Subject: Roller-deck robot for our warehouses

Hello,

We run warehouses where boxes and half pallets (800 x 600 mm) travel between fixed conveyors. Today people move them with hand trucks. We need a roller-deck warehouse robot: a driverless vehicle that stops beside a conveyor, takes the load on sideways, carries it and hands it over, on either side. We expect to need 120 a year. It should be a middle-priced machine.

The load is up to 500 kg and up to 1,100 mm along the vehicle by 700 mm across. Our conveyors' roller tops are 353 mm above the floor, and the vehicle's flank will stand 30 to 50 mm from them. From standstill to ready to leave, a transfer should take no more than 15 s. The load must not leave the vehicle sideways on the way, even if the rollers start by mistake.

Our doors and bays allow 2,400 mm of length, 1,000 mm of width and 2,500 mm of height, over everything. Our mezzanine allows 520 kg for the empty vehicle.

The floor is smooth, dry concrete with ramps of 5%, which it must climb loaded. On the level we want at least 1 m/s. It works 8 hours and drives about half of that time. Our docks charge 51.2 V batteries at up to 40 A, through two contacts 70 mm apart and 245 mm above the floor.

Pallets and people up to 2 m tall stand all around and change daily, so it must find its way although they hide what is near the floor. People walk in the same aisles, and ISO 3691-4 applies. Someone will step on any low end, so that must bear 1,000 N. If the vehicle dies in an aisle, our staff must be able to push it away without tools.

Kind regards,
Warehouse operations

---

**A load that arrives from the side**

The hardest moment is not travel but transfer. For a short time 500 kg may stand on the outermost roller, far from the middle, while the deck has to stay level with the conveyor. That decides the running gear.

I compare two layouts. Two driven wheels amidships, with casters at the ends, would turn in little space. But their suspension must keep both driven wheels pressed to the floor, and a deck on springs sinks as the load comes on. I choose one steered drive wheel in front and two fixed load wheels behind: three rigid points, so the height holds. Two sprung casters only steady the front; on a 10 mm rise each takes 400 + 20 × 10 = 600 N. The price is a wider swing in turns.

The triangle is narrow. At the deck's middle it reaches 265 × 949 / 1,420 = 177 mm to each side, and the outer roller's axis is at 317.5 mm. So two self-locking stabilisers, 312 mm from the middle, go down to the floor for each transfer. With the load wheels they reach 283 mm at the deck's middle. The load is then 35 mm outside, a moment of 500 × 35, against at least 462 × 265 from the vehicle.

I budget 420 kg empty, but the pieces add up to nearer 462 kg, so I calculate with that.

The chassis is welded from 100 × 50 × 4 tube. In the worst transfer one rail takes 5.4 kN from the load. With a half pallet at the front end of the rollers, that gives 1,750 Nm between stabiliser and load wheel and, with a section modulus of 26,800 mm³, 65 MPa in S235.

**Eleven rollers and one motor**

Eleven rollers of 57 mm stand at a pitch of 63.5 mm, exactly five links of 12.7 mm chain. A half pallet rests on nine, 545 N each. Even if that acted at the middle of a 1.2 m span, it would give 164 Nm and 36 MPa in the 2 mm tube. The tube is therefore the beam, with a short journal in front and a stub axle behind. Through axles of 15 mm would add 18 kg and carry nothing useful.

Rollers with built-in motors would mean eleven motors, leads and drivers. One gearmotor of 25 Nm, geared 10:8 to the rollers, gives 20 Nm, or 700 N at their surface; 500 kg at 5% resistance needs 245 N. Chains pass the motion from roller to roller. At the peak of 37.5 Nm the first chain pulls 1.8 kN and breaks at 11.6 kN. The front rail is milled from 6061 as an open trough: with its cover off, every chain lies open and each roller lifts out.

Four 60 × 60 × 3 tubes carry the end rails out from four posts. Evenly loaded, each tube end takes 613 N at up to 464 mm, which is 24 MPa. A load at the deck's edge also twists them, which is still to be worked out. Shims on the posts set the 353 mm.

Loads cross both edges, so fixed side rails are out. Each edge of the deck is instead a steel bar on two arms. It lies flush for transfer, then swings up to stand from 5 to 38 mm above the rollers. The rollers' peak push is 30 Nm / 28.5 mm = 1,050 N. If it all lands on one arm, at the bar's top edge, the 18 mm spindle sees 1,050 × 115 mm = 121 Nm. The arm's lean of 36 mm raises this to 127 Nm, or 222 MPa, so the spindle is 42CrMo4 and the arms are wear steel. The actuator only pushes: the bar sinks by its own weight, with 40 N on a hand and under 145 N near a pivot, and can be lifted off again.

**The wheel that does the work**

Loaded on the ramp, with 2% rolling resistance, the drive needs 962 × 9.81 × 0.07 = 661 N. At a 125 mm radius that is 83 Nm, and the motor and 30:1 reducer give 100 Nm. The motor's 6 Nm brake gives 180 Nm at the wheel, or 1,440 N; loaded, that stops the vehicle from 1.2 m/s in about 0.5 m on the level.

A reducer beside the wheel would push the motor 120 mm further out, into the rail. I put it inside a hollow spindle, within the wheel. The brake cover's end then sweeps 228 mm from the steering axis, and the rails' inner faces are at 240 mm. Two taper roller bearings on the spindle carry the wheel, so the reducer's shaft carries torque only.

Turning the wheel on the spot, with about 450 kg on its 80 mm tyre, takes roughly 0.6 × 4,400 N × 20 mm = 53 Nm. The steering drive gives 100 Nm, through a 5:1 gear pair under a slewing ring. A second encoder reads the gear itself, so a slipped pinion is noticed.

**Seeing over the pallets**

A navigation scanner on the housing, at 1.2 m, would look into the goods. A mast of 80 × 50 × 3 tube lifts it so that its turning head works above 2.2 m. The mast stands at the right side and an arm brings the scanner to the centre line, which leaves the sloping top free for display and controls. Three sleeves under the scanner's plate are faced until the scan is level.

For people, two safety scanners at opposite corners look out through a groove above the skirt. A foam bumper covers the front, and there are three stop buttons.

**Making 120 a year**

This number pays for no large moulds. Frames are sawn tube and laser-cut plate, welded; skirts and walls are cut and bent sheet; hubs and shafts are turned. The housing's side covers are thermoformed ABS, which needs only a simple mould. Three skirt corners are printed in ASA. The fourth, round the leading scanner, is 4.76 mm steel backed by the shelf. Motors, reducers, bearings, chains, actuators, batteries and sensors are bought.

**Cables, assembly, service**

The traction cables rise through the 90 mm bore of the slewing ring, and a free bow above takes the twist of ±90°. Deck cables go down inside the pedestal and along the rails; with the gearmotor's lead off, a loop lets the deck rise 400 mm before the rest is unplugged. Mast cables run inside the tube.

The chassis comes first, on trestles, with its wheels and stabilisers. Then come the drive unit under its plate, the tower and covers, the deck built on a bench, skirts, electrics and batteries, mast, top and nose. The batteries come out forward, which means taking the nose off.

**What the brief gets**

The model doesn't yet have the changes that this list asks for before release: it still has the load stops' present pivots and the bumper's present carrier and mount, and it lacks the hand wheels and what keeps the stabilisers' locked.

- Load of 500 kg, 1,100 × 700 mm: met for size, with 1,183 mm of roller and 711 mm between the raised stops. Strength is calculated in part, to be tested; the weak spots below stay open.
- Height of 353 mm: met empty, by shims; the sag under a load at the edge has to be calculated.
- Gap of 30 to 50 mm: met beside the deck, on both flanks. The side stop buttons stand 39 mm proud at 945 mm height, so a station beside the housing must stay below 900 mm, which I have yet to ask of you.
- Transfer in 15 s: about 11 s calculated (stabilisers 3 s down and 3 s up, the load about 5 s); to be tested.
- Load held sideways: met by calculation for a steady 1,050 N push on an arm, but not shown for the blow of a rolling load: 500 kg at 0.224 m/s bring 12.5 J, which the sums for arm and spindle must take in before release. A short box that touches only the bar, between or beyond the arms, bends it outward: 300 mm beyond the rear arm the push makes 315 Nm. Where the pivot's 8 mm thread leaves 25 of the bar's 33 mm, a 6.35 mm bar would see 1,875 MPa, and the steel yields near 1,200. So the bar is 12.7 mm thick, for 469 MPa, and stands 6 mm out from the end rails. The rear arm then takes 1,050 × 960 / 660 = 1,527 N, which makes 358 MPa in the arm and 321 MPa in the spindle, and the actuator lifts the bar with 40 × 105 / 25 = 168 of its 500 N. But the bar also tilts at the rear pivot, by 315,000 × 660 / (3 × 210,000 × 5,633) = 0.059, or 3.4°, and the play of the pivot's screw allows 0.4°. The screw would bend, so for a short box the need is not met: before release a pivot that follows the bar has to be worked out, and all of it is to be tested.
- Size: met, at 2,160 × 878 × 2,253 mm over bumper, buttons and scanner, against 2,400 × 1,000 × 2,500 mm.
- Mass: about 462 kg against 520 kg, to be weighed.
- Speed and ramp: met by calculation, 1.2 m/s against 1 and 83 of 100 Nm.
- 8 hours: the packs hold 3.07 kWh. Electronics at 133 W and driving half the time at 280 W use about 2.2 kWh; to be tested.
- Docks: the pads fit, 70 mm apart at 245 mm, but lie 39 mm behind the bumper's face, so the docks' contacts must reach past it. The pads stay dead until a switch in the nose finds a coded magnet, so one must be added to each dock. Both need your answer.
- Finding its way above 2 m: the height is met, navigation is to be tested.
- ISO 3691-4: to be assessed.
- Step of 1,000 N: the 6.35 mm tread under the tail cover sees about 100 MPa if a 100 mm strip carries it. A foot at the rounded corner, further from the posts, and the shelf under them are not calculated yet; to be done, then tested. The foam bumper in front is no step, so there the need is missed: before release its carrier and mount must be made to bear 1,000 N too, without shortening the foam's travel.
- Pushing by hand: not met yet. A handle on the top frees the brake. Rolling takes about 90 N empty and 190 N loaded, plus the reducer's drag, and the steered wheel keeps its angle; to be tested. If the vehicle dies during a transfer, its self-locking stabilisers stay down and hold it there. So before release the steering motor and both stabilisers need hand wheels that are reached without tools and stand still under power; what keeps the stabilisers' locked while a load stands near the edge has to be worked out.
- Middle price: not costed.

The weak spots are mine. Under a half pallet I estimate that the roller bearings tilt by 12′, against the 16′ that their play allows. All 500 kg on six outer rollers would give 19′. A half pallet on the outermost roller alone would bend its tube to 4,905 × 205 / 4,591 = 219 of S235's 235 MPa and, at the rear end, put about 5.1 kN on the load wheel's tyre, which takes 4.9. The conveyor may still carry part of a load that far out, but nothing shows how much. So before release the rollers need thicker tubes and the load wheels stronger tyres; the model has neither. The deck is too narrow for a 1,200 × 800 pallet.

design.py (build123d, millimetres) builds the pieces and their assembly, and ends with product, the parts list, where each made piece names the folder of its shop programs. Its other words: bodies: what moves as one, the first standing still; joins: how the copies of a body hold; joints: a tree, each at 0 in the pose drawn; stops: copies that meet at the end of a range; loops: pins that close a linkage; couples: gears, screws, belts and cables; rolls: how it runs on the floor; springs: their two ends; cables: drawn only; order: each copy with the way it comes from, and how far; show: about six seconds of the product at work; along: threaded on before the wire is fixed; carries: the load of its use; yearly: how many are made in a year; spec: the ratings, loads, sizes and flows of such a product; drives: what moves each axis; tools: tool points with their payload. Part 1 of 6:

FILE: design.py
"""Roller-deck warehouse robot. x runs rearward from the nose, y across to the right, z up from the floor."""

from functools import cache
from math import acos, asin, cos, pi, radians, sin, sqrt, tan

from build123d import *


# Stock and standards
THINNEST, THIN, SHEET, THICK = 1.21, 1.52, 1.9, 3.04
PLATE_5, PLATE_6, PLATE_10, PLATE_13, PLATE_16, PLATE_19 = 4.76, 6.35, 9.53, 12.7, 15.88, 19.05
PANEL, CLADDING = 4, 3  # ABS walls
PITCH = {3: 0.5, 4: 0.7, 5: 0.8, 6: 1, 8: 1.25, 10: 1.5, 12: 1.75}  # ISO 261
CLEAR = {3: 3.4, 4: 4.5, 5: 5.5, 6: 6.6, 8: 9, 10: 11, 12: 13.5}  # ISO 273
COUNTERBORE = {5: (10, 5.5), 6: (11, 6.5), 8: (15, 8.5), 10: (18, 10.5)}  # for ISO 4762 heads
KEYS = {10: (3, 1.4), 12: (4, 1.8), 14: (5, 2.3), 16: (5, 2.3), 19: (6, 2.8), 20: (6, 2.8)}  # DIN 6885: width, and depth in the hub
KEY_SLIDE = 0.07  # DIN 6885, slide fit D10: so much wider is the steering pinion's keyway; its set screw clamps the hub
SPLINE = (6, 21, 25, 5)  # ISO 14: teeth, inner and outer diameter, width of a tooth
PANEL_HOLE, PANEL_THREAD = 22.5, 22  # IEC 60947-5-1
CABLE_HOLE, GROMMET_ROOM, DOWEL, SEAM, LEAD_IN = 25, 35, 8, 0.5, 0.5
STAND_OFF_D, INSERT_HOLE, POST_HOLE, DRIVER_HOLE, WASHER = 20, 7, 4.2, 14, 1.6
RIVET_HOLE, RIVET_THREAD = 7, (6, 12)  # M5 blind rivet nuts, in every wall that is thinner than its screw
DOWEL_SLOT = (11, DOWEL + 0.02)  # of two dowels far apart, one stands in a reamed hole and one in a slot that points at it
DOWEL_SEAT, TYRE_GRIP, TAPER_GRIP = DOWEL - 0.03, 0.08, 0.03  # press fits; the taper bearings' cups sit in N7 seats
BALL_GRIP = 0.012  # M7; the tube or tyre round a seat closes it by as much again, so the ball bearings have C3 play

# Body
LENGTH, HALF = 2100, 400
FLOOR_GAP, SKIRT_TOP, GROOVE_TOP, GROOVE_DEPTH = 30, 138, 155, 36
EDGE_R, CORNER, SHOULDER_SLOPE = 8, 115, 8
GROOVES = (GROOVE_DEPTH, 64)  # left and right; the right one is deeper, so that the rear safety scanner looks along that flank
SKIRT_LIP, SKIRT_SCREW_Z, CORNER_WALL, CORNER_LEDGE = 30, 149.5, 4, 6  # the skirts' screws lie in the groove, where a key reaches them from outside
SIDE_SKIRT_HOLES, FRONT_SKIRT_HOLES, REAR_SKIRT_HOLES = [-640, -320, 0, 320, 640], [-100, 100], [30, 230]
PROP_XS, PROP_Z, PROP_GAP = [410, 780, 1150, 1520], 112, 1  # they back the side skirts against a kick
SIDE_WINDOW, FRONT_WINDOW, REAR_WINDOW = 280, 150, 270  # the groove lies open beside each safety scanner
PAN_TOP, PAN_RETURN = 196, 28
TAIL_X, TAIL_TOP = 1920, 260
TAIL_DRAFT, RIM_DRAFT = 1.5, 3
PEDESTAL, PEDESTAL_R, PEDESTAL_TOP = (392, 260), 35, 218  # its top lies under the deck's tubes and cables

# Housing
WALL_X, WALL_TOP, SLOPE = 640, 1222, 24
NOSE_UPRIGHT, NOSE_R, NOSE_LEAN, BROW_R, RIDGE_R, RIM = 440, 1080, 24, 20, 10, 10
PANEL_HALF = HALF - RIM - SEAM
NOSE_KNEE = NOSE_UPRIGHT + NOSE_R * tan(radians(NOSE_LEAN / 2))
BROW_X = (WALL_TOP - NOSE_KNEE - WALL_X * tan(radians(SLOPE))) / (1 / tan(radians(NOSE_LEAN)) - tan(radians(SLOPE)))
BROW_Z = WALL_TOP - (WALL_X - BROW_X) * tan(radians(SLOPE))
TOP_LENGTH = (WALL_X - BROW_X) / cos(radians(SLOPE))
TOP = Location((BROW_X, 0, BROW_Z), (0, -SLOPE, 0))  # on the sloping top: x runs up it from the brow
FOREHEAD = Location((BROW_X, 0, BROW_Z), (0, NOSE_LEAN - 90, 0))  # on the nose's flat: x runs up it to the brow
SIDE_STOP = (533, 945)
WALL_SENSOR_Y, WALL_SENSOR_Z = 358, 917
NOSE_RETURN, BROW_SCREWS, RIDGE_SCREWS, PANEL_SCREW_YS = 30, 50, TOP_LENGTH - 42, [-250, -90, 90, 250]
DISPLAY_AT, DISPLAY_GLASS, DISPLAY_HOLES = (270, -70), (100, 160), (124, 184)  # on the top
TOP_STOP_AT, RESET_AT, RELEASE_AT, ISOLATOR_AT, ISOLATOR_HOLES = (125, 0), (125, 110), (125, -110), (135, -220), (48, 48)  # on the top
SOCKET_AT, DOCK_SWITCH_AT = (135, 220), (70, 325)  # the charging socket on the top, and (y, z) of the dock switch in the nose
FAN_AT, SPEAKER_AT, GRILLE_HOLES = (170, 370), (-170, 370), (82.5, 82.5)  # (y, z) in the nose; a 92 mm fan
CONTACT_BLOCK, CONTACT_PAD, CONTACT_Y, CONTACT_SCREW_Y, CONTACT_SEAT = (180, 60, 22), (50, 40), 35, 77, 3
STUD_D, STUD_SPIGOT, STUD_END, STUD_FLANGE, STUD_CLIP = 12, 8, -59, (32, 3), (11.5, 1, 1.1)  # DIN 471, 12: groove, thickness, width of the groove
BUMPER_Z, BUMPER_SCREW_YS, BUMPER_LEAD_Y = 70, [-200, 0, 200], 245
BUMPER_HALF, BUMPER_DEPTH, BUMPER_MITRE, BUMPER_ZS = 394, 60, 55, (59, 123)  # it switches after 10 and gives 35 more; the charging pads stand 38 behind its face
BOSS_D, BOSS_ZS = 30, ((400, 820), (400, 1150))  # on the front and the rear posts
TAIL_POSTS, TREAD_INSET = [(1950, -260), (1950, 260), (2030, -130), (2030, 130)], 12

# Mast and head
MAST_X, MAST_BACK, MAST_HALF, MAST_TIP_R, WING_POINT = 420, 378, 105, 6, 122
KEEL_HALF, KEEL_ROOT, KEEL_LEAN, KEEL_DEPTH, KEEL_LAP = 33, 326, 8, 80, 20
KEEL_FRONT, COVER_FOOT = 226, 1040  # the keel's front where it enters the head; the lower end of the covers
HEAD_BOTTOM, HEAD_LIP, HEAD_SEAM, HEAD_TOP = 1876, 2012, 2036, 2062
HEAD_HALF_BELOW, HEAD_NOSE, HEAD_CHIN, CHIN_R, LIP_R, LID_NOSE_R = 36, -212, -44, 150, 45, 22
SCOOP, SCOOP_DEEP, SCOOP_DEPTH = [(-160, 2024), (160, 1984), (-16, 1914)], (-10, 1986), 14  # (y, z): the hollow in each cheek, two fans that meet in a curved valley
CAMERA_Z, ANTENNA_Y = 1957, 280
SCANNER_PLATE, SCANNER_GAP, SCANNER_SHIFT, SCANNER_HOLES = 120, 18, 8, (60, 60)
LEVEL_POINTS, LEVEL_NECK = [(50, -50), (-50, -50), (0, 52)], 11
MAST_TUBE, ARM_END, MAST_FLANGE, MAST_HOLES = (80, 50, 3), -70, (140, 100), (104, 64)
COVER_SCREW_ZS, SHELL_SCREW_YS, LID_SCREW_Y, MAST_OUTLET = [1250, 1600, 1950], [60, 170], 190, 22
LID_GAP = 1.5  # lid and shell are formed and trimmed apart, and must not meet before their screws seat them
LID_Z = HEAD_SEAM + LID_GAP
LID_BACK = MAST_BACK + 1  # its draft must clear the mast's core
CORE_Y = MAST_BACK - CLADDING - MAST_TUBE[0] / 2
ARM_Z = HEAD_TOP - CLADDING - PLATE_10 - MAST_TUBE[0] / 2
SCANNER_Z = HEAD_TOP + SCANNER_GAP + PLATE_10

# Deck
DECK_X, DECK_HALF, DECK_BOTTOM, DECK_TOP, DECK_INSIDE = 1279, 372, 260, 293, 1202
DECK_FRONT, DECK_REAR = DECK_X - DECK_INSIDE / 2, DECK_X + DECK_INSIDE / 2
END_RAIL, END_RAIL_TOP, END_RAIL_R, END_RAIL_EDGE = 19, 337, 32, 2
CHAIN_PITCH, CHAIN_ROLLER, CHAIN_PLATE, CHAIN_WIDTH, TOOTH_WIDTH = 12.7, 7.75, 10.3, 12.9, 4.5  # ISO 606, 083: it breaks at 11.6 kN, six times the gearmotor's peak pull
TOOTH_SEAT, TOOTH_LEAN, TOOTH_FLANK, TOOTH_RELIEF = CHAIN_ROLLER + 0.15, 30, CHAIN_PITCH, (0.75, 4.5)  # ISO 606: the seat's diameter, the flank's lean and radius, and each side's relief, deep and high
ROLLERS, ROLLER_PITCH, ROLLER_D, ROLLER_TOP, ROLLER_GAP, CUP_LIP = 11, 5 * CHAIN_PITCH, 57, 353, 4, 2
ROLLER_Z = ROLLER_TOP - ROLLER_D / 2
ROLLER_YS = [(k - (ROLLERS - 1) / 2) * ROLLER_PITCH for k in range(ROLLERS)]
ROLLER_WALL, ROLLER_BEARING, CUP_GRIP = 2, (15, 35, 11), 0.08  # bearing 6202
AXLE_ENDS, AXLE_HEAD, AXLE_FLAT, AXLE_SCREW_Z = (-14.5, 15.4), (18, 2), (6, -3.5), -8.5  # a rear stub axle, from its rail's inner face; its flat's height and end
AXLE_SLOT, AXLE_FLARE, AXLE_ROOM = 15.04, 2, 15  # the stub axles are screwed down in slots of the rear rail
CHAIN_CASE, CHAIN_ROOM, SEAT_LIP = 35, 22, 30  # the front rail holds the chains, and the front bearings in its back wall
CHAIN_FLOOR, CHAIN_SIDE = 32, 27  # from the rollers' axes: a chain that is worn by 1.5% sags clear of the floor
CHAIN_TOP = 23.5  # the cover lies 3 under the rollers' tops, and 13 above the rail's
HUB_SPROCKET, MOTOR_SPROCKET = (8, 37, 19), (10, 46, 27)  # teeth, and diameters of tips and boss
CHAIN_ROWS = (-13.5, 2.5)  # from the front rail's inner face; the connecting links' clips face the rollers, with 3 of room
HUB_FACE, HUB_FLOOR, HUB_LENGTH, HUB_BORE = 15, 25, 60, 44  # from the same face; the rollers begin behind the second chain
ROLLER_LINKS, DRIVE_LINKS, MOTOR_Z = 2 * round(ROLLER_PITCH / CHAIN_PITCH) + HUB_SPROCKET[0], 22, 247  # the gearmotor hangs on the front rail and drives the right roller
RUN_LINKS = DRIVE_LINKS - (HUB_SPROCKET[0] + MOTOR_SPROCKET[0]) / 2
DRIVE_SPAN = CHAIN_PITCH / 4 * (RUN_LINKS + sqrt(RUN_LINKS**2 - 2 * ((MOTOR_SPROCKET[0] - HUB_SPROCKET[0]) / pi) ** 2))
MOTOR_Y = ROLLER_YS[-1] - sqrt(DRIVE_SPAN**2 - (ROLLER_Z - MOTOR_Z) ** 2)
MOTOR_FLANGE, GEARMOTOR_CIRCLE, MOTOR_PILOT, GEARMOTOR_SHAFT = (60, 10), 70, 50, 16  # a 60 mm planetary gearhead
MOTOR_PLATE, MOTOR_SLOTS, MOTOR_TRAVEL = (-62, 68, 31), (100, 21), (-10, 2)  # its plate slides across the deck, and takes up 2.8% of the drive chain
GUARD, GUARD_SHIFT, GUARD_EAR, FRONT_BAR_END = (80, 43), -1, 18, 215  # the drive sprocket's guard; the deck's front bar ends short of the gearmotor
DECK_TUBE, DECK_TUBE_YS = (60, 60, 3), [-105, -35, 35, 105]  # they carry both end rails out from the pedestal, and hang below the deck's edge
END_BAR, END_BAR_HIGH, SADDLE = PLATE_13, 30, (50, 240)
DECK_MID = DECK_TOP - THIN - END_BAR_HIGH / 2
DECK_UNDER = DECK_TOP - THIN - DECK_TUBE[1]
RAIL_SCREW_YS, RAIL_DOWEL_YS = [-335, -200, -150, 150, 200, 335], [-175, 175]
POST_SPAN, POST_D, SKIN_HOLES = (330, 180), 32, [(x, y) for x in (-500, -170, 170, 500) for y in (-96, 96)]
SADDLE_Z = DECK_UNDER - PLATE_16
OUTRIGGER, OUTRIGGER_X, OUTRIGGER_END, JUNCTION_HOLES = (30, 30, 3), 283, 350, (0, 70)  # from the deck's middle
DECK_SENSOR_Y = ROLLER_YS[-1] - ROLLER_PITCH / 2  # under the outermost gap between the rollers

# Load stops: the strip along each side of the deck is a bar that two arms lift above the rollers
STOP_X, STOP_RISE, STOP_ARM, STOP_BAR_GAPS, STOP_PLAY = 330, 105, 30, (2, 30, 48), 0.3  # the rear gaps, above and below, keep the rising bar a finger's width from the end rail
STOP_BUSH, STOP_COLLAR, STOP_SQUARE, CHEEK_Y = (18, 20, 8), 28, 12, 250  # ISO 3547; the inner cheek's inner face
SQUARE_PLAY = 0.1  # the lever slides on to the spindle's square, and its screw and washer clamp it
STOP_STROKE, STOP_CRANK, TIE_WIDTH, TIE_TAIL, LUG_PIN = 40, 25, 12, 30, (17, 8)  # the lug's pin: ahead of the rear bar, and below its middle
PIVOT, PIVOT_HEAD, PIVOT_THREAD, PIVOT_GAP = (10, 7), (16, 3), (8, 6), 0.5  # a shoulder screw, and the gap between the links that it joins
STOP_LEVER = STOP_CRANK * sqrt(2)
STOP_BAR_Y = DECK_HALF - PLATE_6  # this and the next are inner faces
STOP_ARM_Y = STOP_BAR_Y - PIVOT_GAP - PLATE_10
LEVER_Y = CHEEK_Y - STOP_PLAY - PLATE_10
TIE_Y = LEVER_Y - PIVOT_GAP - PLATE_6
SKIN_HALF = STOP_BAR_Y - 1.5

# Chassis
FRAME_TUBE, RAIL_Y, RAIL_ENDS, FRAME_END, ARM_END_X, NOSE_MEMBER = (50, 100, 4), 265, (360, 1650), 1910, 540, 700
FRAME_TOP = PAN_TOP - THIN
FRAME_MID, FRAME_BOTTOM, ARM_TOP = FRAME_TOP - FRAME_TUBE[1] / 2, FRAME_TOP - FRAME_TUBE[1], FRAME_TOP + FRAME_TUBE[1]
RAIL_IN, RAIL_OUT = RAIL_Y - FRAME_TUBE[0] / 2, RAIL_Y + FRAME_TUBE[0] / 2
NOSE_MEMBER_Z, NOSE_SCREW_YS = FRAME_TOP + FRAME_TUBE[1] / 2, [-310, -160, 160, 310]
WALL_SCREW_YS, WALL_SCREW_Z = [-190, -110, 150, 210], 150
DROP_X, DROP_Y, PAN_GROMMETS = 570, 265, [(0, 0), (-94, 60)]  # where cables go down into the rails, and up through the pedestal
LOAD_AXLE_X, LOAD_WHEEL, LOAD_RIM, LOAD_BEARING = 1750, (150, 40), 110, (25, 52, 15)  # bearing 6205; the wheels run in line with the rails, where the skirt hides them
FORK_GAP, FORK_LAP, FORK_LOBE, FORK_BOTTOM, FLAG_SCREW = FRAME_TUBE[0], 100, 55, 45, 40
FORK_FACE = FORK_GAP / 2 + PLATE_10
CROSS_XS = [LOAD_AXLE_X, FRAME_END - FRAME_TUBE[0] / 2]
PAN_FRONT_X = 680
PAN_SCREWS = [(PAN_FRONT_X, -RAIL_Y), (PAN_FRONT_X, RAIL_Y), *[(x, 0) for x in (DECK_X - POST_SPAN[0] / 2, DECK_X + POST_SPAN[0] / 2, *CROSS_XS)]]
CASTER_X, CASTER_Y, CASTER_HOLES, CASTER_D, CASTER_TRAIL, CASTER_TRAVEL = 170, 275, (80, 60), 100, 30, 15
CASTER_TOP = FRAME_TOP - PLATE_13
SHELF_Z, SHELF_INSET, SHELF_TONGUE, FRONT_SHELF, WEB_HALF = FRAME_BOTTOM - PLATE_6, 8, 250, 84, 130
FRONT_EYE, REAR_EYE, EYE_HOLES, EYE_GAP = 48, 68, 52, 4  # the safety scanners: from the skirt's faces, their screws' circle, and their height above the shelf
TILT_SCREW, TILT_HEAD, TILT_NUT, TILT_ROOM = (12, 18, 6), (14, 4), (18, 6), (36, 66)  # M12 x 1, its length and bore; across flats and high; the slot for them in the rear corner's ledge
FRONT_LEDGE_HOLES, REAR_LEDGE_HOLES = [(46, 98), (70, 70)], [(38, 104), (104, 38)]  # from the corner
SHELF_WING, SHELF_STRUT = (5, 118, 40), (56, 26, 56)  # round the front scanner: from the faces, along them, and wide; the struts' front, foot and top
TAB_AT, TAB = (104, 20), (48, 36)  # the steel corner's tabs: their screw, along and in from the face; their length, and reach from the face
LIFT_XS, LIFT_LUG, LIFT_EYE = (620, 1490), (80, 56), 32  # the lugs' length above and below; their feet are level with the skirt's edge
DECK_SLEEVE, DECK_HEAD_Z = (24, 5), FRAME_BOTTOM - 14  # the deck's screws have their heads under the chassis
STABILISER_AT, STABILISER_PLATE, STABILISER_HOLES, STABILISER_STROKE = (490, 312), (90, 32), (64, 0), 40
STABILISER, STABILISER_FLANGE, STABILISER_ROD, STABILISER_NUT, STABILISER_FOOT = (40, 165), (80, 44, 10), 20, (26, 60, 66), (40, 12)
STABILISER_Z = FRAME_BOTTOM - PLATE_10

# Steered drive
STEER_X, STEER_RANGE, STEER_STOP = 330, 90, 95
DRIVE_WHEEL, DRIVE_RIM, HUB_D, HUB_ENDS = (250, 80), 200, 174, (-68, 50)
HUB_BEARING, BEARING_GAP, SEAL = (100, 140, 25), 26, (110, 140, 12)  # taper roller bearing 32920; DIN 3760
BEARING_END = BEARING_GAP / 2 + HUB_BEARING[2]
LOCK_NUT, SPINDLE_WALL, SPINDLE_FLANGE, LEG_Y, LEG_BORE = 18, 10, (150, 12), 66, 95
SPINDLE_END = -BEARING_END - LOCK_NUT
REDUCER_D, REDUCER_PILOT, REDUCER_SHAFT, REDUCER_CIRCLE = 80, 60, 20, 70
CAP_CIRCLE, CAP_THICK, CAP_PILOT, CAP_BOSS, CAP_PLUG, RING_GROOVE = 157, 10, 10, (44, 14), (30, 6), (136, 3.15)
SPINDLE_CIRCLE, MOTOR_CIRCLE, COVER_CIRCLE, BRAKE_CIRCLE = 126, 145, 114, 70
MOTOR_FACE = LEG_Y + PLATE_19
MOTOR_BACK, BRAKE, ENCODER, BRAKE_COVER = MOTOR_FACE + 80, 30, 20, (104, 57, 3)
COVER_NOTCH, RELEASE_PIVOT, RELEASE_ARM, RELEASE_TURN, RELEASE_PULL = 36, 24, 100, 8, 14  # the brake's hand release, and the way out for it and the leads
TRACTION_LEADS = {"power": (0, 11), "encoder": (9.5, 6), "release": (-9.5, 5)}  # place across the yoke's slot, and diameter
YOKE_Z, YOKE_HALF, YOKE_REACH, GUSSET, GUSSET_X, YOKE_SLOT = 260, 75, 165, (72, 62), 55, 26
MODULE, GEAR_TEETH, PINION_TEETH, GEAR_FACE, BACKLASH = 2.5, 100, 20, 22, 0.1
GEAR_BORE, GEAR_STEP, GEAR_PILOT, PINION_HUB, TARGET_R = 76, (138, 3), 5, (40, 15), 113
SLEW, SLEW_CIRCLES, SLEW_SEAT, SLEW_PLAY = (90, 210, 25), (112, 187), 2, 0.16
GEAR_Z = YOKE_Z + PLATE_13
SLEW_Z = GEAR_Z + GEAR_FACE + GEAR_STEP[1]
PLATE_Z = SLEW_Z + SLEW[2] - SLEW_SEAT
PLATE_TOP = PLATE_Z + PLATE_16
PINION_X, PINION_Z = STEER_X - MODULE * (GEAR_TEETH + PINION_TEETH) / 2, GEAR_Z + 2
STEER_FLANGE_CIRCLE, STEER_MOTOR_CIRCLE, STEER_REDUCER, STOP_POST_D = 100, 70, 105, 20
STEER_RATIO, TRACTION_RATIO = 30, 30
ANGLE_TURN = -11 * 360 / GEAR_TEETH  # the angle encoder stands eleven teeth round from the steering pinion
ANGLE_SHAFT, ANGLE_PILOT, ANGLE_CIRCLE, ANGLE_FACE, ANGLE_HUB = 10, 36, 74, 12, (22, 30)
ANGLE_Z = GEAR_Z + GEAR_FACE - ANGLE_FACE
ANGLE_SHAFT_END, ANGLE_SHOULDER, ANGLE_WASHER, ANGLE_PLAY = -36, 14, (4.3, 12, 1), 0.1  # from the encoder's flange; ISO 7093
PLATE_BOSS_XS, PLATE_DOWEL_X = (200, 500), 350

# Tower and electrics
TOWER_TUBE, TOWER_Y, FRONT_POST_X, SIDE_RAIL_Z, CROSS_TUBE_ZS = (40, 40, 3), 320, 190, 880, (680, 1110)
REAR_POST_X = WALL_X - SHEET - TOWER_TUBE[0] / 2
TOWER_Z, FOOT_SCREW_XS = PLATE_TOP + PLATE_6, [240, 400, 560]
MAST_Z = SIDE_RAIL_Z + TOWER_TUBE[1] / 2 + PLATE_13
BATTERY, BATTERY_X, BATTERY_PLAY = (200, 218, 280), 500, 0.5  # two packs, which come out forward, one on each side of the steering motor
BATTERY_Y = BATTERY[1] / 2
STRAP_XS, STRAP_Y, STRAP_GAP, STRAP_LIP = (-65, 35), 244, 4, 24
BATTERY_Z = PLATE_TOP + SHEET
RACK, RACK_X, RACK_SCREW_YS = (590, 470), REAR_POST_X - TOWER_TUBE[0] / 2 - PLATE_5, [-280, 0, 280]
RACK_Z = sum(CROSS_TUBE_ZS) / 2
BOARD, BOARD_THICK, BOARD_HOLES, BOARD_AT, BOARD_POST = (160, 100), 1.6, (150, 90), (200, 895), 12
UNITS = {  # width, height, depth; sockets; (y, z) of each copy on the electrical plate
    "Fuse holder": ((36, 100, 40), 4, [(-250, 765)]),
    "Contactor": ((56, 80, 60), 3, [(-168, 765), (-78, 765)]),
    "Charge contactor": ((56, 80, 60), 6, [(12, 765)]),
    "Power block": ((56, 110, 40), 10, [(102, 765)]),
    "Converter": ((100, 110, 50), 9, [(215, 765)]),
    "Roller drive": ((70, 110, 40), 6, [(-235, 895)]),
    "Traction drive": ((130, 110, 60), 7, [(-100, 895)]),
    "Steering drive": ((80, 110, 50), 9, [(45, 895)]),
    "Computer": ((160, 110, 60), 5, [(-190, 1025)]),
    "Safety controller": ((110, 110, 60), 21, [(-20, 1025)]),
    "Network switch": ((70, 110, 50), 6, [(105, 1025)]),
    "Radio": ((70, 110, 40), 2, [(215, 1025)]),
}
HEAVY_UNITS = ("Fuse holder", "Contactor", "Charge contactor", "Power block", "Traction drive")  # their terminals take 16 mm2
BOARD_PLUGS = {"supply": (-54, -40), "coil": (-18, -40), "fan": (14, -40), "sounder": (50, -40), "enable": (-68, -6), "deck": (-40, 40), "right sensor": (0, 40), "left sensor": (22, 40), "CAN": (50, 40)}
UNIT_EAR, SOCKET_HIGH = 7, 10


SIDES = (-1, 1)
UP, DOWN, FORE, AFT, LEFT, RIGHT = (0, 0, 1), (0, 0, -1), (-1, 0, 0), (1, 0, 0), (0, -1, 0), (0, 1, 0)
LOW, HIGH = (Align.CENTER, Align.CENTER, Align.MIN), (Align.CENTER, Align.CENTER, Align.MAX)


# Sketches and features that many pieces share


def on(point, z_dir, x_dir=None):
    """A place at the point, with its z along z_dir."""
    return Location(Plane(point, x_dir=x_dir or (RIGHT if abs(z_dir[0]) > 0.99 else AFT), z_dir=z_dir))


def circle(count, diameter, start=0):
    return [(diameter / 2 * cos(a := radians(start + 360 * k / count)), diameter / 2 * sin(a)) for k in range(count)]


def grid(spans, centre=(0, 0)):
    return sorted({(centre[0] + i * spans[0] / 2, centre[1] + j * spans[1] / 2) for i in SIDES for j in SIDES})


def at(z, points):
    return [(x, y, z) for x, y in points]


def outline(corners, radii=()):
    """A polygon, rounded at the corners that have a radius."""
    turn = sum(a[0] * b[1] - a[1] * b[0] for a, b in zip(corners, [*corners[1:], corners[0]]))
    with BuildSketch(mode=Mode.PRIVATE) as shape:
        Polygon(*(corners if turn > 0 else corners[::-1]), align=None)
        for corner, radius in zip(corners, radii):
            if radius:
                fillet(shape.vertices().sort_by_distance((*corner, 0))[0], radius)
    return shape.sketch


def panel(x0, x1, y0, y1, radius=0):
    return outline([(x0, y0), (x1, y0), (x1, y1), (x0, y1)], radius if isinstance(radius, list) else [radius] * 4)


def centred(sizes, radius=0, centre=(0, 0)):
    return panel(centre[0] - sizes[0] / 2, centre[0] + sizes[0] / 2, centre[1] - sizes[1] / 2, centre[1] + sizes[1] / 2, radius)


def mirrored(half):
    """A line of corners, and its mirror image across the x axis."""
    return [*half, *[(x, -y) for x, y in half[::-1]]]


def inset(sketch, distance):
    return Sketch([Face(sketch.face().outer_wire().offset_2d(-distance))]) if distance else sketch


def beside(corners, distance):
    """The line that runs at a distance to the left of the one through the corners."""
    points = [Vector(c) for c in corners]
    normals = [Vector(a.Y - b.Y, b.X - a.X).normalized() for a, b in zip(points, points[1:])]
    return [tuple(p + (m + n) * (distance / (1 + m.dot(n))))[:2] for p, m, n in zip(points, [normals[0], *normals], [*normals, normals[-1]])]


def folded(corners, thickness, radii):
    """The section of a folded sheet that lies to the left of the corners; the radii are the inner ones."""
    left = [(Vector(b) - Vector(a)).cross(Vector(c) - Vector(b)).Z > 0 for a, b, c in zip(corners, corners[1:], corners[2:])]
    near = [r + thickness * turns for r, turns in zip(radii, left)]
    far = [r + thickness * (not turns) for r, turns in zip(radii, left)]
    return outline([*corners, *beside(corners, thickness)[::-1]], [0, *near, 0, 0, *far[::-1], 0])


def hollow(wide, high, wall):
    """A cold-formed hollow section, EN 10219."""
    with BuildSketch(mode=Mode.PRIVATE) as section:
        RectangleRounded(wide, high, 2 * wall)
        RectangleRounded(wide - 2 * wall, high - 2 * wall, wall, mode=Mode.SUBTRACT)
    return section.sketch


def belt(span, near, far):
    """The outline round two wheels of these radii: one on the origin, and one on the x axis."""
    lean = asin((near - far) / span)
    (x0, y0), (x1, y1) = (near * sin(lean), near * cos(lean)), (span + far * sin(lean), far * cos(lean))
    with BuildSketch(mode=Mode.PRIVATE) as shape:
        with BuildLine():
            ThreePointArc((x0, y0), (-near, 0), (x0, -y0))
            Line((x0, -y0), (x1, -y1))
            ThreePointArc((x1, -y1), (span + far, 0), (x1, y1))
            Line((x1, y1), (x0, y0))
        make_face()
    return shape.sketch


def dowel_slot(centre, turn=0):
    with BuildSketch(mode=Mode.PRIVATE) as slot, Locations(centre):
        SlotOverall(*DOWEL_SLOT, rotation=turn)
    return slot.sketch


def chamfered(corners):
    """Corners (r, z) of a turned profile; a third figure is a chamfer there."""
    points = []
    for before, corner, after in zip([corners[-1], *corners], corners, [*corners[1:], corners[0]]):
        here = Vector(corner[:2])
        points += [tuple(here + (Vector(other[:2]) - here).normalized() * corner[2])[:2] for other in (before, after)] if len(corner) > 2 else [corner]
    return points


def turned(corners):
    with BuildPart(mode=Mode.PRIVATE) as body:
        revolve(Plane.XZ * outline(chamfered(corners)), Axis.Z)
    return body.part


def sleeve(bore, outside, z0, z1, edge=0):
    corner = (edge,) if edge else ()
    inner = corner if bore else ()
    return [(bore / 2, z0, *inner), (outside / 2, z0, *corner), (outside / 2, z1, *corner), (bore / 2, z1, *inner)]


def drill(points, diameter, depth, out=UP):
    with Locations(*[on(point, out) for point in points]):
        Cylinder(diameter / 2, depth, align=HIGH, mode=Mode.SUBTRACT)


def sink(points, profile, out):
    tool = turned(profile)
    with Locations(*[on(point, out) for point in points]):
        add(tool, mode=Mode.SUBTRACT)


def blind(points, size, depth, core, end, out):
    sink(points, [(0, 0), (size / 2, 0), (size / 2, -depth), (core / 2, -depth), (core / 2, -end), (0, -end - core / 2 * tan(radians(31)))], out)


def tap(points, size, depth, out=UP):
    """Blind tapped holes, drilled two pitches deeper."""
    blind(points, size, depth, round(size - PITCH[size], 1), depth + 2 * PITCH[size], out)


def ream(points, size, depth, out=UP):
    blind(points, size, depth, size - 0.2, depth + 0.9, out)


def counterbore(points, size, depth, out=UP):
    drill(points, CLEAR[size], depth, out)
    drill(points, *COUNTERBORE[size], out)


def countersink(points, size, depth, out=UP):
    hole, head = CLEAR[size] / 2, 1.12 * size  # ISO 10642
    sink(points, [(0, 0), (head, 0), (hole, hole - head), (hole, -depth), (0, -depth)], out)


def keyway(shaft, z0, z1, play=0):
    wide, deep = KEYS[shaft]
    half = (wide + play) / 2
    extrude(Plane.XY.offset(z0) * panel(0, shaft / 2 + deep, -half, half), z1 - z0, mode=Mode.SUBTRACT)


def key(shaft, z0, z1):
    wide, deep = KEYS[shaft]
    extrude(Plane.XY.offset(z0) * panel(0, shaft / 2 + deep - 0.3, 0.02 - wide / 2, wide / 2 - 0.02), z1 - z0)


def spline(play=0):
    teeth, inner, outer, wide = SPLINE
    with BuildSketch(mode=Mode.PRIVATE) as section:
        Circle((inner - play) / 2)
        with PolarLocations(inner / 2, teeth):
            Rectangle(inner / 2, wide - play)
        Circle((outer - play) / 2, mode=Mode.INTERSECT)
    return section.sketch


def stub(points, diameter, length, out=UP):
    with Locations(*[on(point, out) for point in points]):
        Cylinder(diameter / 2, length, align=LOW)


def sockets(points, diameter, out=UP):
    """Keyed round sockets with their plugs."""
    with Locations(*[on(point, out) for point in points]):
        Cylinder(diameter / 2, SOCKET_HIGH, align=LOW)
        with Locations((diameter / 2, 0)):
            Box(2, 2, SOCKET_HIGH - 3, align=LOW)


def under_top(x, depth):
    """The height at x of the plane that lies so deep under the sloping top."""
    return WALL_TOP - (WALL_X - x) * tan(radians(SLOPE)) - depth / cos(radians(SLOPE))


def up_top(distance):
    return (BROW_X + distance * cos(radians(SLOPE)), BROW_Z + distance * sin(radians(SLOPE)))


# Chassis: one weldment, powder coated


def make_chassis_rail():
    with BuildPart() as rail:
        extrude(Plane.YZ * hollow(*FRAME_TUBE), RAIL_ENDS[1] - RAIL_ENDS[0])
        drill([(DROP_X - RAIL_ENDS[0], 0, FRAME_TUBE[1] / 2)], CABLE_HOLE, FRAME_TUBE[2])
        drill([(PAN_FRONT_X - RAIL_ENDS[0], 0, FRAME_TUBE[1] / 2)], RIVET_HOLE, FRAME_TUBE[2])
        drill([(DECK_X - RAIL_ENDS[0], FRAME_TUBE[0] / 2, 0)], CABLE_HOLE, FRAME_TUBE[0], RIGHT)
    return rail.part


def make_chassis_arm():
    """Drill and reamer run out through its top when the bosses are drilled, in one jig after welding."""
    start = PANEL + FRAME_TUBE[0]
    with BuildPart() as arm:
        extrude(Plane.YZ * hollow(*FRAME_TUBE), ARM_END_X - start)
        drill([(x - start, 0, FRAME_TUBE[1] / 2) for x in (*PLATE_BOSS_XS, PLATE_DOWEL_X)], DRIVER_HOLE, FRAME_TUBE[2])
    return arm.part


def make_nose_member():
    wide, _, wall = FRAME_TUBE
    with BuildPart() as member:
        extrude(Plane.XZ * hollow(*FRAME_TUBE), NOSE_MEMBER / 2, both=True)
        drill([(-wide / 2, y, 0) for y in (*NOSE_SCREW_YS, -CONTACT_SCREW_Y, CONTACT_SCREW_Y)], RIVET_HOLE, wall, FORE)
        drill([(-wide / 2, side * CONTACT_Y, 0) for side in SIDES], CABLE_HOLE, wide, FORE)
    return member.part


def cross_tube(half):
    _, high, wall = FRAME_TUBE
    with BuildPart() as member:
        extrude(Plane.XZ * hollow(*FRAME_TUBE), half, both=True)
        drill([(0, 0, high / 2)], RIVET_HOLE, wall)
    return member.part


def make_cross_member():
    return cross_tube(RAIL_Y - FORK_FACE)


def make_post_member():
    wide, high, wall = FRAME_TUBE
    with BuildPart() as member:
        add(cross_tube(RAIL_IN))
        drill(at(high / 2, grid((0, POST_SPAN[1]))), CLEAR[12], wall)
        drill(at(-high / 2, grid((0, POST_SPAN[1]))), DECK_SLEEVE[0] + 1, wall, DOWN)
    return member.part


def make_deck_sleeve():
    """It leads a deck screw through the post member, so that a key reaches the head while the vehicle stands on its wheels."""
    return turned(sleeve(DECK_SLEEVE[0] - 2 * DECK_SLEEVE[1], DECK_SLEEVE[0], 0, FRAME_TOP - FRAME_TUBE[2] - DECK_HEAD_Z))


def make_lifting_lug():
    """Its foot takes the raised pad of a toe jack, slid under the skirt; with the side skirts off, its eye takes a shackle for hoisting or towing."""
    (top, foot), high = LIFT_LUG, FRAME_BOTTOM - FLOOR_GAP
    with BuildPart() as lug:
        extrude(outline([(-top / 2, 0), (-foot / 2, -high), (foot / 2, -high), (top / 2, 0)], [0, 8, 8, 0]), PLATE_19 / 2, both=True)
        drill([(0, -high / 2, PLATE_19 / 2)], LIFT_EYE, PLATE_19)
    return lug.part


def make_stabiliser_plate():
    """It lies under a rail; its origin is on the stabiliser's axis, and y points outward."""
    long, reach = STABILISER_PLATE
    with BuildPart() as plate:
        extrude(panel(-long / 2, long / 2, RAIL_IN + 5 - STABILISER_AT[1], reach, 6), PLATE_10)
        Hole(STABILISER[0] / 2 + 0.5)
        drill(at(PLATE_10, grid(STABILISER_HOLES)), CLEAR[6], PLATE_10)
    return plate.part


def make_wall_member():
    with BuildPart() as member:
        extrude(Plane.XZ * hollow(*FRAME_TUBE), RAIL_IN, both=True)
        drill([(FRAME_TUBE[0] / 2, y, WALL_SCREW_Z - FRAME_MID) for y in WALL_SCREW_YS], RIVET_HOLE, FRAME_TUBE[2], AFT)
        drill([(0, 0, -FRAME_TUBE[1] / 2)], CLEAR[8], FRAME_TUBE[2], DOWN)  # vent
    return member.part


def make_fork_cheek():
    """Two of them carry each rail on, round its load wheel; the origin is on the axle."""
    low, under, top = [z - LOAD_WHEEL[0] / 2 for z in (FORK_BOTTOM, FRAME_BOTTOM, FRAME_TOP)]
    front, rear, root = RAIL_ENDS[1] - FORK_LAP - LOAD_AXLE_X, FRAME_END - LOAD_AXLE_X, FORK_LOBE + under - low
    corners = [(-root, under), (-FORK_LOBE, low), (FORK_LOBE, low), (root, under), (rear, under), (rear, top), (front, top), (front, under)]
    with BuildPart() as cheek:
        extrude(outline(corners, [20, 20, 20, 20, 4, 4, 4, 4]), PLATE_10)
        drill([(0, 0, PLATE_10)], LOAD_BEARING[0], PLATE_10)
        drill([(FLAG_SCREW, 0, PLATE_10)], 6, PLATE_10)
    return cheek.part


def make_fork_web():
    with BuildPart() as web:
        extrude(centred((FORK_GAP, FRAME_TUBE[1] - 4)), PLATE_10)
    return web.part


def make_caster_pad():
    with BuildPart() as pad:
        extrude(centred((CASTER_HOLES[0] + 28, CASTER_HOLES[1] + 28), 10), PLATE_13)
        drill(at(PLATE_13, grid(CASTER_HOLES)), 8, PLATE_13)
    return pad.part


def boss_profile(bore, outside, high):
    return [(bore / 2, 0), (outside / 2, 0, LEAD_IN), (outside / 2, high, LEAD_IN), (bore / 2, high)]


def deck_post_profile():
    return boss_profile(CLEAR[12], POST_D, SADDLE_Z - THICK - FRAME_TOP)


def make_deck_post():
    return turned(deck_post_profile())


def make_deck_shim():
    with BuildPart() as shim:
        Cylinder(POST_D / 2 + 2, THICK, align=LOW)
        Hole(CLEAR[12] / 2)
    return shim.part


def plate_boss_profile(bore):
    return boss_profile(bore, 28, PLATE_Z - ARM_TOP)


def make_plate_boss():
    return turned(plate_boss_profile(10))


def make_dowel_boss():
    return turned(plate_boss_profile(DOWEL_SEAT))


def stand_off(length, size):
    with BuildPart() as post:
        Cylinder(STAND_OFF_D / 2, length, align=LOW)
        tap([(0, 0, length)], size, 14)
    return post.part


def make_skirt_stand_off():
    return stand_off(HALF - GROOVES[0] - SHEET - RAIL_OUT, 5)


def make_short_stand_off():
    return stand_off(HALF - GROOVES[1] - SHEET - RAIL_OUT, 5)


def make_fork_stand_off():
    return stand_off(HALF - GROOVES[0] - SHEET - RAIL_Y - FORK_FACE, 5)


def make_short_fork_stand_off():
    return stand_off(HALF - GROOVES[1] - SHEET - RAIL_Y - FORK_FACE, 5)


def make_skirt_prop():
    with BuildPart() as prop:
        Cylinder(STAND_OFF_D / 2, HALF - SHEET - PROP_GAP - RAIL_OUT, align=LOW)
    return prop.part


def eye_screws(distance):
    """The three screws of a safety scanner, from its corner."""
    return [(distance + x, distance + y) for x, y in circle(3, EYE_HOLES, 45)]


def shelf(plan, eye):
    """An end shelf: x runs inward from the vehicle's end, and the scanner stands at -y. Its tongue backs the skirt against a knock."""
    with BuildPart() as plate:
        with BuildSketch():
            add(plan)
            add(panel(SHEET + PROP_GAP, 2 * SHELF_INSET, -SHELF_TONGUE, SHELF_TONGUE, [3, 0, 0, 3]))
        extrude(amount=PLATE_6)
        drill([(x, y - HALF, PLATE_6) for x, y in eye_screws(eye)], TILT_SCREW[0], PLATE_6)  # M12 x 1
    return plate.part


TAB_SCREWS = [(x, y - HALF) for x, y in (TAB_AT[::-1], TAB_AT)]


def make_front_shelf():
    """A wing reaches round the scanner, and backs the steel corner on both faces."""
    edge, along, wide = SHELF_WING
    corners = [(edge, edge - HALF), (along, edge - HALF), (along, wide - HALF), (FRONT_SHELF, wide + along - FRONT_SHELF - HALF), (FRONT_SHELF, HALF - SHELF_INSET),
               (SHELF_INSET, HALF - SHELF_INSET), (SHELF_INSET, 0), (edge, 0)]
    with BuildPart() as plate:
        add(shelf(outline(corners, [6] * 6), FRONT_EYE))
        drill([(x, HALF - y, PLATE_6) for x, y in FRONT_LEDGE_HOLES], 5, PLATE_6)
        drill(at(PLATE_6, TAB_SCREWS), 8, PLATE_6)
    return plate.part


def make_shelf_strut():
    """It hangs each end of the front shelf from a chassis arm."""
    _, foot, top = SHELF_STRUT
    with BuildPart() as strut:
        extrude(outline([(0, 0), (foot, 0), (top, FRAME_TUBE[1]), (0, FRAME_TUBE[1])]), PLATE_10 / 2, both=True)
    return strut.part


def make_rear_shelf():
    reach, edge = LENGTH - FRAME_END + 40, HALF - SHELF_INSET
    corners = mirrored([(SHELF_INSET, edge), (CORNER + 15, edge), (reach, RAIL_Y + FORK_FACE + 15)])
    with BuildPart() as plate:
        add(shelf(outline(corners, [CORNER - SHELF_INSET, 10, 10, 10, 10, CORNER - SHELF_INSET]), REAR_EYE))
        drill([(x, side * (HALF - y), PLATE_6) for x, y in REAR_LEDGE_HOLES for side in SIDES], 5, PLATE_6)
        drill([(LENGTH - x, -y, PLATE_6) for x, y in TAIL_POSTS], CLEAR[8], PLATE_6)
        extrude(centred((76, 280), 15, (145, 0)), PLATE_6, mode=Mode.SUBTRACT)
    return plate.part


def make_end_web():
    """It carries an end skirt; the front one hangs the shelf from the nose member."""
    with BuildPart() as web:
        extrude(panel(-WEB_HALF, WEB_HALF, 0, FRAME_TUBE[1]), PLATE_6)
        drill([(y, SKIRT_SCREW_Z - FRAME_BOTTOM, PLATE_6) for y in FRONT_SKIRT_HOLES], 5, PLATE_6)
    return web.part


# Tower and mast: two weldments


def tower_post(x, depth, boss_zs, side):
    wide, _, wall = TOWER_TUBE
    high = under_top(x, depth) - TOWER_Z
    with BuildPart() as post:
        extrude(hollow(*TOWER_TUBE), high + wide)
        split(bisect_by=Plane((0, 0, high), z_dir=Plane(TOP).z_dir), keep=Keep.BOTTOM)
        drill([(0, side * wide / 2, z - TOWER_Z) for z in boss_zs], CLEAR[6], wall, (0, side, 0))
        drill([(0, -side * wide / 2, z - TOWER_Z) for z in boss_zs], DRIVER_HOLE, wall, (0, -side, 0))
    return post.part


def make_left_front_post():
    return tower_post(FRONT_POST_X, PANEL + THICK, BOSS_ZS[0], -1)


def make_right_front_post():
    return tower_post(FRONT_POST_X, PANEL + THICK, BOSS_ZS[0], 1)


def make_left_rear_post():
    return tower_post(REAR_POST_X, PANEL + SHEET + PLATE_6, BOSS_ZS[1], -1)


def make_right_rear_post():
    return tower_post(REAR_POST_X, PANEL + SHEET + PLATE_6, BOSS_ZS[1], 1)


def make_tower_rail():
    with BuildPart() as rail:
        extrude(Plane.YZ * hollow(*TOWER_TUBE), REAR_POST_X - FRONT_POST_X - TOWER_TUBE[0])
        drill([(30, 0, -TOWER_TUBE[1] / 2)], CLEAR[6], TOWER_TUBE[2], DOWN)  # vent
    return rail.part


def make_tower_tie():
    with BuildPart() as tie:
        extrude(Plane.XZ * hollow(*TOWER_TUBE), TOWER_Y - TOWER_TUBE[0] / 2, both=True)
        drill([(-TOWER_TUBE[0] / 2, y, 0) for y in RACK_SCREW_YS], RIVET_HOLE, TOWER_TUBE[2], FORE)
    return tie.part


def make_tower_foot():
    with BuildPart() as foot:
        extrude(panel(-26, REAR_POST_X - FRONT_POST_X + TOWER_TUBE[0] / 2, -25, 25, 4), PLATE_6)
        drill([(x - FRONT_POST_X, 0, PLATE_6) for x in FOOT_SCREW_XS], CLEAR[8], PLATE_6)
    return foot.part


def make_brow():
    """It lies under the nose and the top, with its origin at their outer corner."""
    nose, top = Plane(FOREHEAD).x_dir * -72, Plane(TOP).x_dir * 76
    with BuildPart() as brow:
        extrude(Plane.XZ * folded(beside([(top.X, top.Z), (0, 0), (nose.X, nose.Z)], PANEL), THICK, [BROW_R - PANEL - THICK]), TOWER_Y + 28, both=True)
        for face, x in ((Plane(TOP), BROW_SCREWS), (Plane(FOREHEAD), -BROW_SCREWS)):
            for y in PANEL_SCREW_YS:
                with Locations(Plane(face.from_local_coords((x, y, -PANEL)) - face.origin, z_dir=face.z_dir)):
                    Hole(RIVET_HOLE / 2, 2 * THICK)
    return brow.part


def make_ridge():
    with BuildPart() as ridge:
        extrude(panel(-24, 28, -TOWER_Y - 28, TOWER_Y + 28, 3), PLATE_6)
        drill([(0, y, PLATE_6) for y in PANEL_SCREW_YS], 5, PLATE_6)
    return ridge.part

def mast_plate(thickness, hole):
    with BuildPart() as plate:
        extrude(centred(MAST_FLANGE, 10), thickness)
        drill(at(thickness, grid(MAST_HOLES)), hole, thickness)
        drill([(0, MAST_OUTLET, thickness)], CABLE_HOLE, thickness)
    return plate.part


def make_mast_pad():
    return mast_plate(PLATE_13, 10)


def make_mast_flange():
    return mast_plate(PLATE_10, CLEAR[10])


def make_mast_core():
    deep, wide, wall = MAST_TUBE
    high = ARM_Z - MAST_Z - PLATE_10
    with BuildPart() as core:
        extrude(hollow(wide, deep, wall), high + deep)
        split(bisect_by=Plane((0, 0, high), z_dir=(0, -1, 1)), keep=Keep.BOTTOM)
        drill([(0, deep / 2, z - MAST_Z - PLATE_10) for z in COVER_SCREW_ZS], RIVET_HOLE, wall, RIGHT)
    return core.part


def make_mast_arm():
    """Its origin is under the scanner."""
    deep, wide, wall = MAST_TUBE
    with BuildPart() as arm:
        extrude(Plane.XZ.offset(-ARM_END) * hollow(wide, deep, wall), CORE_Y + deep - ARM_END, dir=RIGHT)
        split(bisect_by=Plane((0, CORE_Y, 0), z_dir=(0, -1, 1)))
        drill([(0, y, deep / 2) for y in (0, ANTENNA_Y)], CABLE_HOLE, wall)
        drill([(*LEVEL_POINTS[-1], deep / 2)], CLEAR[8], wall)  # room for the levelling screw's tip
    return arm.part


def make_head_plate():
    with BuildPart() as plate:
        extrude(centred((SCANNER_PLATE + 4,) * 2, 10), PLATE_10)
        drill(at(PLATE_10, LEVEL_POINTS), 6, PLATE_10)
        drill([(0, 0, PLATE_10)], CABLE_HOLE, PLATE_10)
    return plate.part


def make_lid_pad():
    with BuildPart() as pad:
        extrude(centred((26, 40), 4), PLATE_10)
        drill([(0, 0, PLATE_10)], 5, PLATE_10)
    return pad.part


def make_head_stand_off():
    return stand_off(ARM_Z - MAST_TUBE[0] / 2 - HEAD_BOTTOM - CLADDING, 5)


def make_scanner_plate():
    with BuildPart() as plate:
        extrude(centred((SCANNER_PLATE,) * 2, 4), PLATE_10)
        drill(at(PLATE_10, LEVEL_POINTS), CLEAR[6], PLATE_10)
        drill([(0, 0, PLATE_10)], CABLE_HOLE, PLATE_10)
        countersink(at(0, grid(SCANNER_HOLES, (SCANNER_SHIFT, 0))), 5, PLATE_10, DOWN)
    return plate.part


def levelling_sleeve_profile():
    bore, neck = CLEAR[6] / 2, LEVEL_NECK / 2
    return [(bore, -CLADDING), (neck, -CLADDING, LEAD_IN), (neck, 0), (9, 0), (9, 3), (neck, 10), (neck, SCANNER_GAP), (bore, SCANNER_GAP)]


def make_levelling_sleeve():
    """It stands on the head plate, through the lid, and is faced until the scan lies level."""
    return turned(levelling_sleeve_profile())


# Steered drive. The turned pieces of the wheel have their origin at its middle, with z toward the motor


def involute(teeth):
    """The outline of a spur gear of 20 degrees, with a tooth on x."""
    pitch = MODULE * teeth / 2
    base, root, tip = pitch * cos(radians(20)), pitch - 1.25 * MODULE, pitch + MODULE
    unrolled = lambda r: tan(a := acos(min(base / r, 1))) - a
    half = lambda r: (pi * MODULE / 2 - BACKLASH) / (2 * pitch) + unrolled(pitch) - unrolled(r)
    start = max(base, root)
    with BuildSketch(mode=Mode.PRIVATE) as wheel:
        with BuildLine():
            for k in range(teeth):
                spot = lambda r, side, k=k: (r * cos(a := 2 * pi * k / teeth + side * half(r)), r * sin(a))
                for side in SIDES:
                    ThreePointArc(*[spot(r, side) for r in (start, (start + tip) / 2, tip)])
                    if start > root:
                        Line(spot(root, side), spot(start, side))
                Line(spot(tip, -1), spot(tip, 1))
                Line(spot(root, 1), spot(root, -1, k + 1))
        make_face()
    return wheel.sketch


def steering_gear_profile():
    tip, step, top = MODULE * (GEAR_TEETH + 2) / 2, GEAR_FACE + GEAR_STEP[1], GEAR_FACE + GEAR_STEP[1] + GEAR_PILOT
    pilot = SLEW[0] / 2 - 0.02
    return [(GEAR_BORE / 2, 0, 2), (tip, 0), (tip, GEAR_FACE), (GEAR_STEP[0] / 2, GEAR_FACE), (GEAR_STEP[0] / 2, step), (pilot, step), (pilot, top, 1), (GEAR_BORE / 2, top, 2)]


GEAR_SCREWS, GEAR_DOWELS = circle(8, SLEW_CIRCLES[0], 22.5), circle(2, SLEW_CIRCLES[0])


def make_steering_gear():
    step = GEAR_FACE + GEAR_STEP[1]
    with BuildPart() as gear:
        add(turned(steering_gear_profile()))
        extrude(involute(GEAR_TEETH), step + GEAR_PILOT, dir=UP, mode=Mode.INTERSECT)
        drill(at(step, GEAR_SCREWS), CLEAR[8], step)
        drill(at(step, GEAR_DOWELS), DOWEL, step)
        tap([(TARGET_R, 0, GEAR_FACE)], 6, 12)  # the target of the limit switches
    return gear.part


def pinion_profile(shaft, face, hub):
    tip, top = MODULE * (PINION_TEETH + 2) / 2, face + hub[1]
    return [(shaft / 2, 0, LEAD_IN), (tip, 0), (tip, face), (hub[0] / 2, face), (hub[0] / 2, top, 1), (shaft / 2, top, LEAD_IN)]


def pinion(shaft, face, hub, play=0):
    top = face + hub[1]
    with BuildPart() as wheel:
        add(turned(pinion_profile(shaft, face, hub)))
        extrude(involute(PINION_TEETH), top, dir=UP, mode=Mode.INTERSECT)
        keyway(shaft, 0, top, play)
    return wheel.part


def make_steering_pinion():
    with BuildPart() as wheel:
        add(pinion(REDUCER_SHAFT, GEAR_FACE, PINION_HUB, KEY_SLIDE))
        drill([(-PINION_HUB[0] / 2, 0, GEAR_FACE + PINION_HUB[1] / 2)], 6, PINION_HUB[0] / 2, FORE)
    return wheel.part


ANGLE_RECESS = (ANGLE_WASHER[1] + 1, PLATE_TOP + ANGLE_SHAFT_END + ANGLE_PLAY - ANGLE_Z)


def make_angle_pinion():
    """It is caught between the shaft's shoulder and a washer that is screwed to the shaft's end, steel on steel, so creep can't free it."""
    with BuildPart() as wheel:
        add(pinion(ANGLE_SHAFT, ANGLE_FACE, ANGLE_HUB))
        drill([(0, 0, 0)], *ANGLE_RECESS, DOWN)
    return wheel.part


def stop_posts():
    """Where the yoke's sides meet the posts, from the steering axis."""
    x, y, _ = Vector(-YOKE_HALF - STOP_POST_D / 2, YOKE_REACH - 20).rotate(Axis.Z, STEER_STOP)
    return [(x, y), (-x, y)]


def make_stop_post():
    with BuildPart() as post:
        Cylinder(STOP_POST_D / 2, PLATE_Z - YOKE_Z, align=HIGH)
        tap([(0, 0, 0)], 10, 24)
    return post.part


LIMIT_SWITCHES = [(TARGET_R * cos(radians(STEER_STOP)), side * TARGET_R * sin(radians(STEER_STOP))) for side in SIDES]  # they see the target from halfway between range and stop
PLATE_SCREWS = [(x - STEER_X, side * RAIL_Y) for x in PLATE_BOSS_XS for side in SIDES]
PLATE_DOWELS = [(PLATE_DOWEL_X - STEER_X, side * RAIL_Y) for side in SIDES]
FOOT_SCREWS = [(x - STEER_X, side * TOWER_Y) for x in FOOT_SCREW_XS for side in SIDES]
STRAP_SCREWS = [(BATTERY_X + x - STEER_X, side * STRAP_Y) for x in STRAP_XS for side in SIDES]
SLEW_SCREWS = circle(8, SLEW_CIRCLES[1], 22.5)
STEER_SCREWS = [(PINION_X - STEER_X + x, y) for x, y in circle(4, STEER_FLANGE_CIRCLE, 45)]
ANGLE_AT = circle(1, 2 * (STEER_X - PINION_X), 180 + ANGLE_TURN)[0]
ANGLE_SCREWS = [(ANGLE_AT[0] + x, ANGLE_AT[1] + y) for x, y in circle(4, ANGLE_CIRCLE, 45 + ANGLE_TURN)]


def drive_plate_blank():
    """Its origin is on the steering axis."""
    front, rear, edge = FRONT_POST_X - 28 - STEER_X, WALL_X - 4 - STEER_X, TOWER_Y + 25
    motor = PINION_X - STEER_X - 50
    corners = mirrored([(motor, 60), (front, 130), (front, edge), (rear, edge), (rear, RAIL_IN - 25), (rear - 130, RAIL_IN - 25)])
    with BuildPart() as plate:
        extrude(outline(corners, [15, 15, 6, 6, 10, 20, 20, 10, 6, 6, 15, 15]), PLATE_16)
        Hole((SLEW_CIRCLES[1] - 31) / 2)
        for side in SIDES:
            extrude(centred((130, 70), 25, (30, side * 185)), PLATE_16, mode=Mode.SUBTRACT)
        drill([(DROP_X - STEER_X, side * DROP_Y, PLATE_16) for side in SIDES], CABLE_HOLE, PLATE_16)
    return plate.part


def make_drive_plate():
    with BuildPart() as plate:
        add(drive_plate_blank())
        drill([(0, 0, 0)], SLEW[1] + SLEW_PLAY, SLEW_SEAT, DOWN)
        drill([(PINION_X - STEER_X, 0, PLATE_16)], REDUCER_PILOT + 0.02, PLATE_16)
        drill([(*ANGLE_AT, PLATE_16)], ANGLE_PILOT + 0.02, PLATE_16)
        counterbore(at(PLATE_16, SLEW_SCREWS), 8, PLATE_16)
        counterbore(at(PLATE_16, PLATE_SCREWS + stop_posts()), 10, PLATE_16)
        drill(at(PLATE_16, PLATE_DOWELS[:1]), DOWEL, PLATE_16)
        extrude(dowel_slot(PLATE_DOWELS[1], 90), PLATE_16, mode=Mode.SUBTRACT)
        drill(at(PLATE_16, FOOT_SCREWS), 8, PLATE_16)
        drill(at(PLATE_16, STRAP_SCREWS + STEER_SCREWS), 6, PLATE_16)
        drill(at(PLATE_16, ANGLE_SCREWS), 5, PLATE_16)
        drill(at(PLATE_16, LIMIT_SWITCHES), 12, PLATE_16)  # M12 x 1
    return plate.part


def make_yoke_top():
    with BuildPart() as top:
        extrude(panel(-YOKE_HALF, YOKE_HALF, -YOKE_HALF, YOKE_REACH, [60, 60, 12, 12]), PLATE_13)
        extrude(panel(-YOKE_SLOT / 2, YOKE_SLOT / 2, -20, YOKE_REACH + 20, 12), PLATE_13, mode=Mode.SUBTRACT)  # the cables draw out along this slot
        drill(at(PLATE_13, GEAR_SCREWS), 8, PLATE_13)
        drill(at(PLATE_13, GEAR_DOWELS), DOWEL_SEAT, PLATE_13)
    return top.part


def make_yoke_floor():
    """It shuts the cable way above the tyre."""
    with BuildPart() as floor:
        extrude(panel(-YOKE_SLOT / 2 - 3, YOKE_SLOT / 2 + 3, -28, LEG_Y - 6, 2), -THICK)
    return floor.part


SPINDLE_SCREWS, MOTOR_SCREWS, CAP_SCREWS = circle(6, SPINDLE_CIRCLE), circle(4, MOTOR_CIRCLE, 45), circle(6, CAP_CIRCLE, 30)
REDUCER_SCREWS, COVER_SCREWS, BRAKE_SCREWS, ENCODER_SCREWS = circle(4, REDUCER_CIRCLE, 45), circle(4, COVER_CIRCLE, 45), circle(3, BRAKE_CIRCLE, 30), circle(2, 54)


def yoke_leg_outline():
    return panel(-YOKE_HALF, YOKE_HALF, -YOKE_HALF - 3, YOKE_Z - DRIVE_WHEEL[0] / 2, [30, 30, 0, 0])


def make_yoke_leg():
    with BuildPart() as leg:
        extrude(yoke_leg_outline(), PLATE_19)
        drill([(0, 0, PLATE_19)], LEG_BORE + 0.02, PLATE_19)
        counterbore(at(PLATE_19, SPINDLE_SCREWS), 8, PLATE_19)
        drill(at(PLATE_19, MOTOR_SCREWS), 8, PLATE_19)
    return leg.part


def make_yoke_gusset():
    deep, high = GUSSET
    with BuildPart() as gusset:
        extrude(outline([(8, 0), (deep, 0), (deep, -10), (10, -high), (0, -high), (0, -8)]), PLATE_10 / 2, both=True)
    return gusset.part


def spindle_profile():
    seat, land, flange, pilot = HUB_BEARING[0] / 2, SEAL[0] / 2, SPINDLE_FLANGE[0] / 2, LEG_BORE / 2 - 0.02
    room, floor, back, end = REDUCER_D / 2 + 0.5, SPINDLE_END + SPINDLE_WALL, LEG_Y - SPINDLE_FLANGE[1], LEG_Y + 10
    return [(REDUCER_PILOT / 2 + 0.01, SPINDLE_END), (seat, SPINDLE_END, 1.5), (seat, BEARING_END), (land, BEARING_END, 1), (land, back), (flange, back, LEAD_IN), (flange, LEG_Y, LEAD_IN),
            (pilot, LEG_Y), (pilot, end, 1), (room, end, 1), (room, floor), (REDUCER_PILOT / 2 + 0.01, floor, LEAD_IN)]
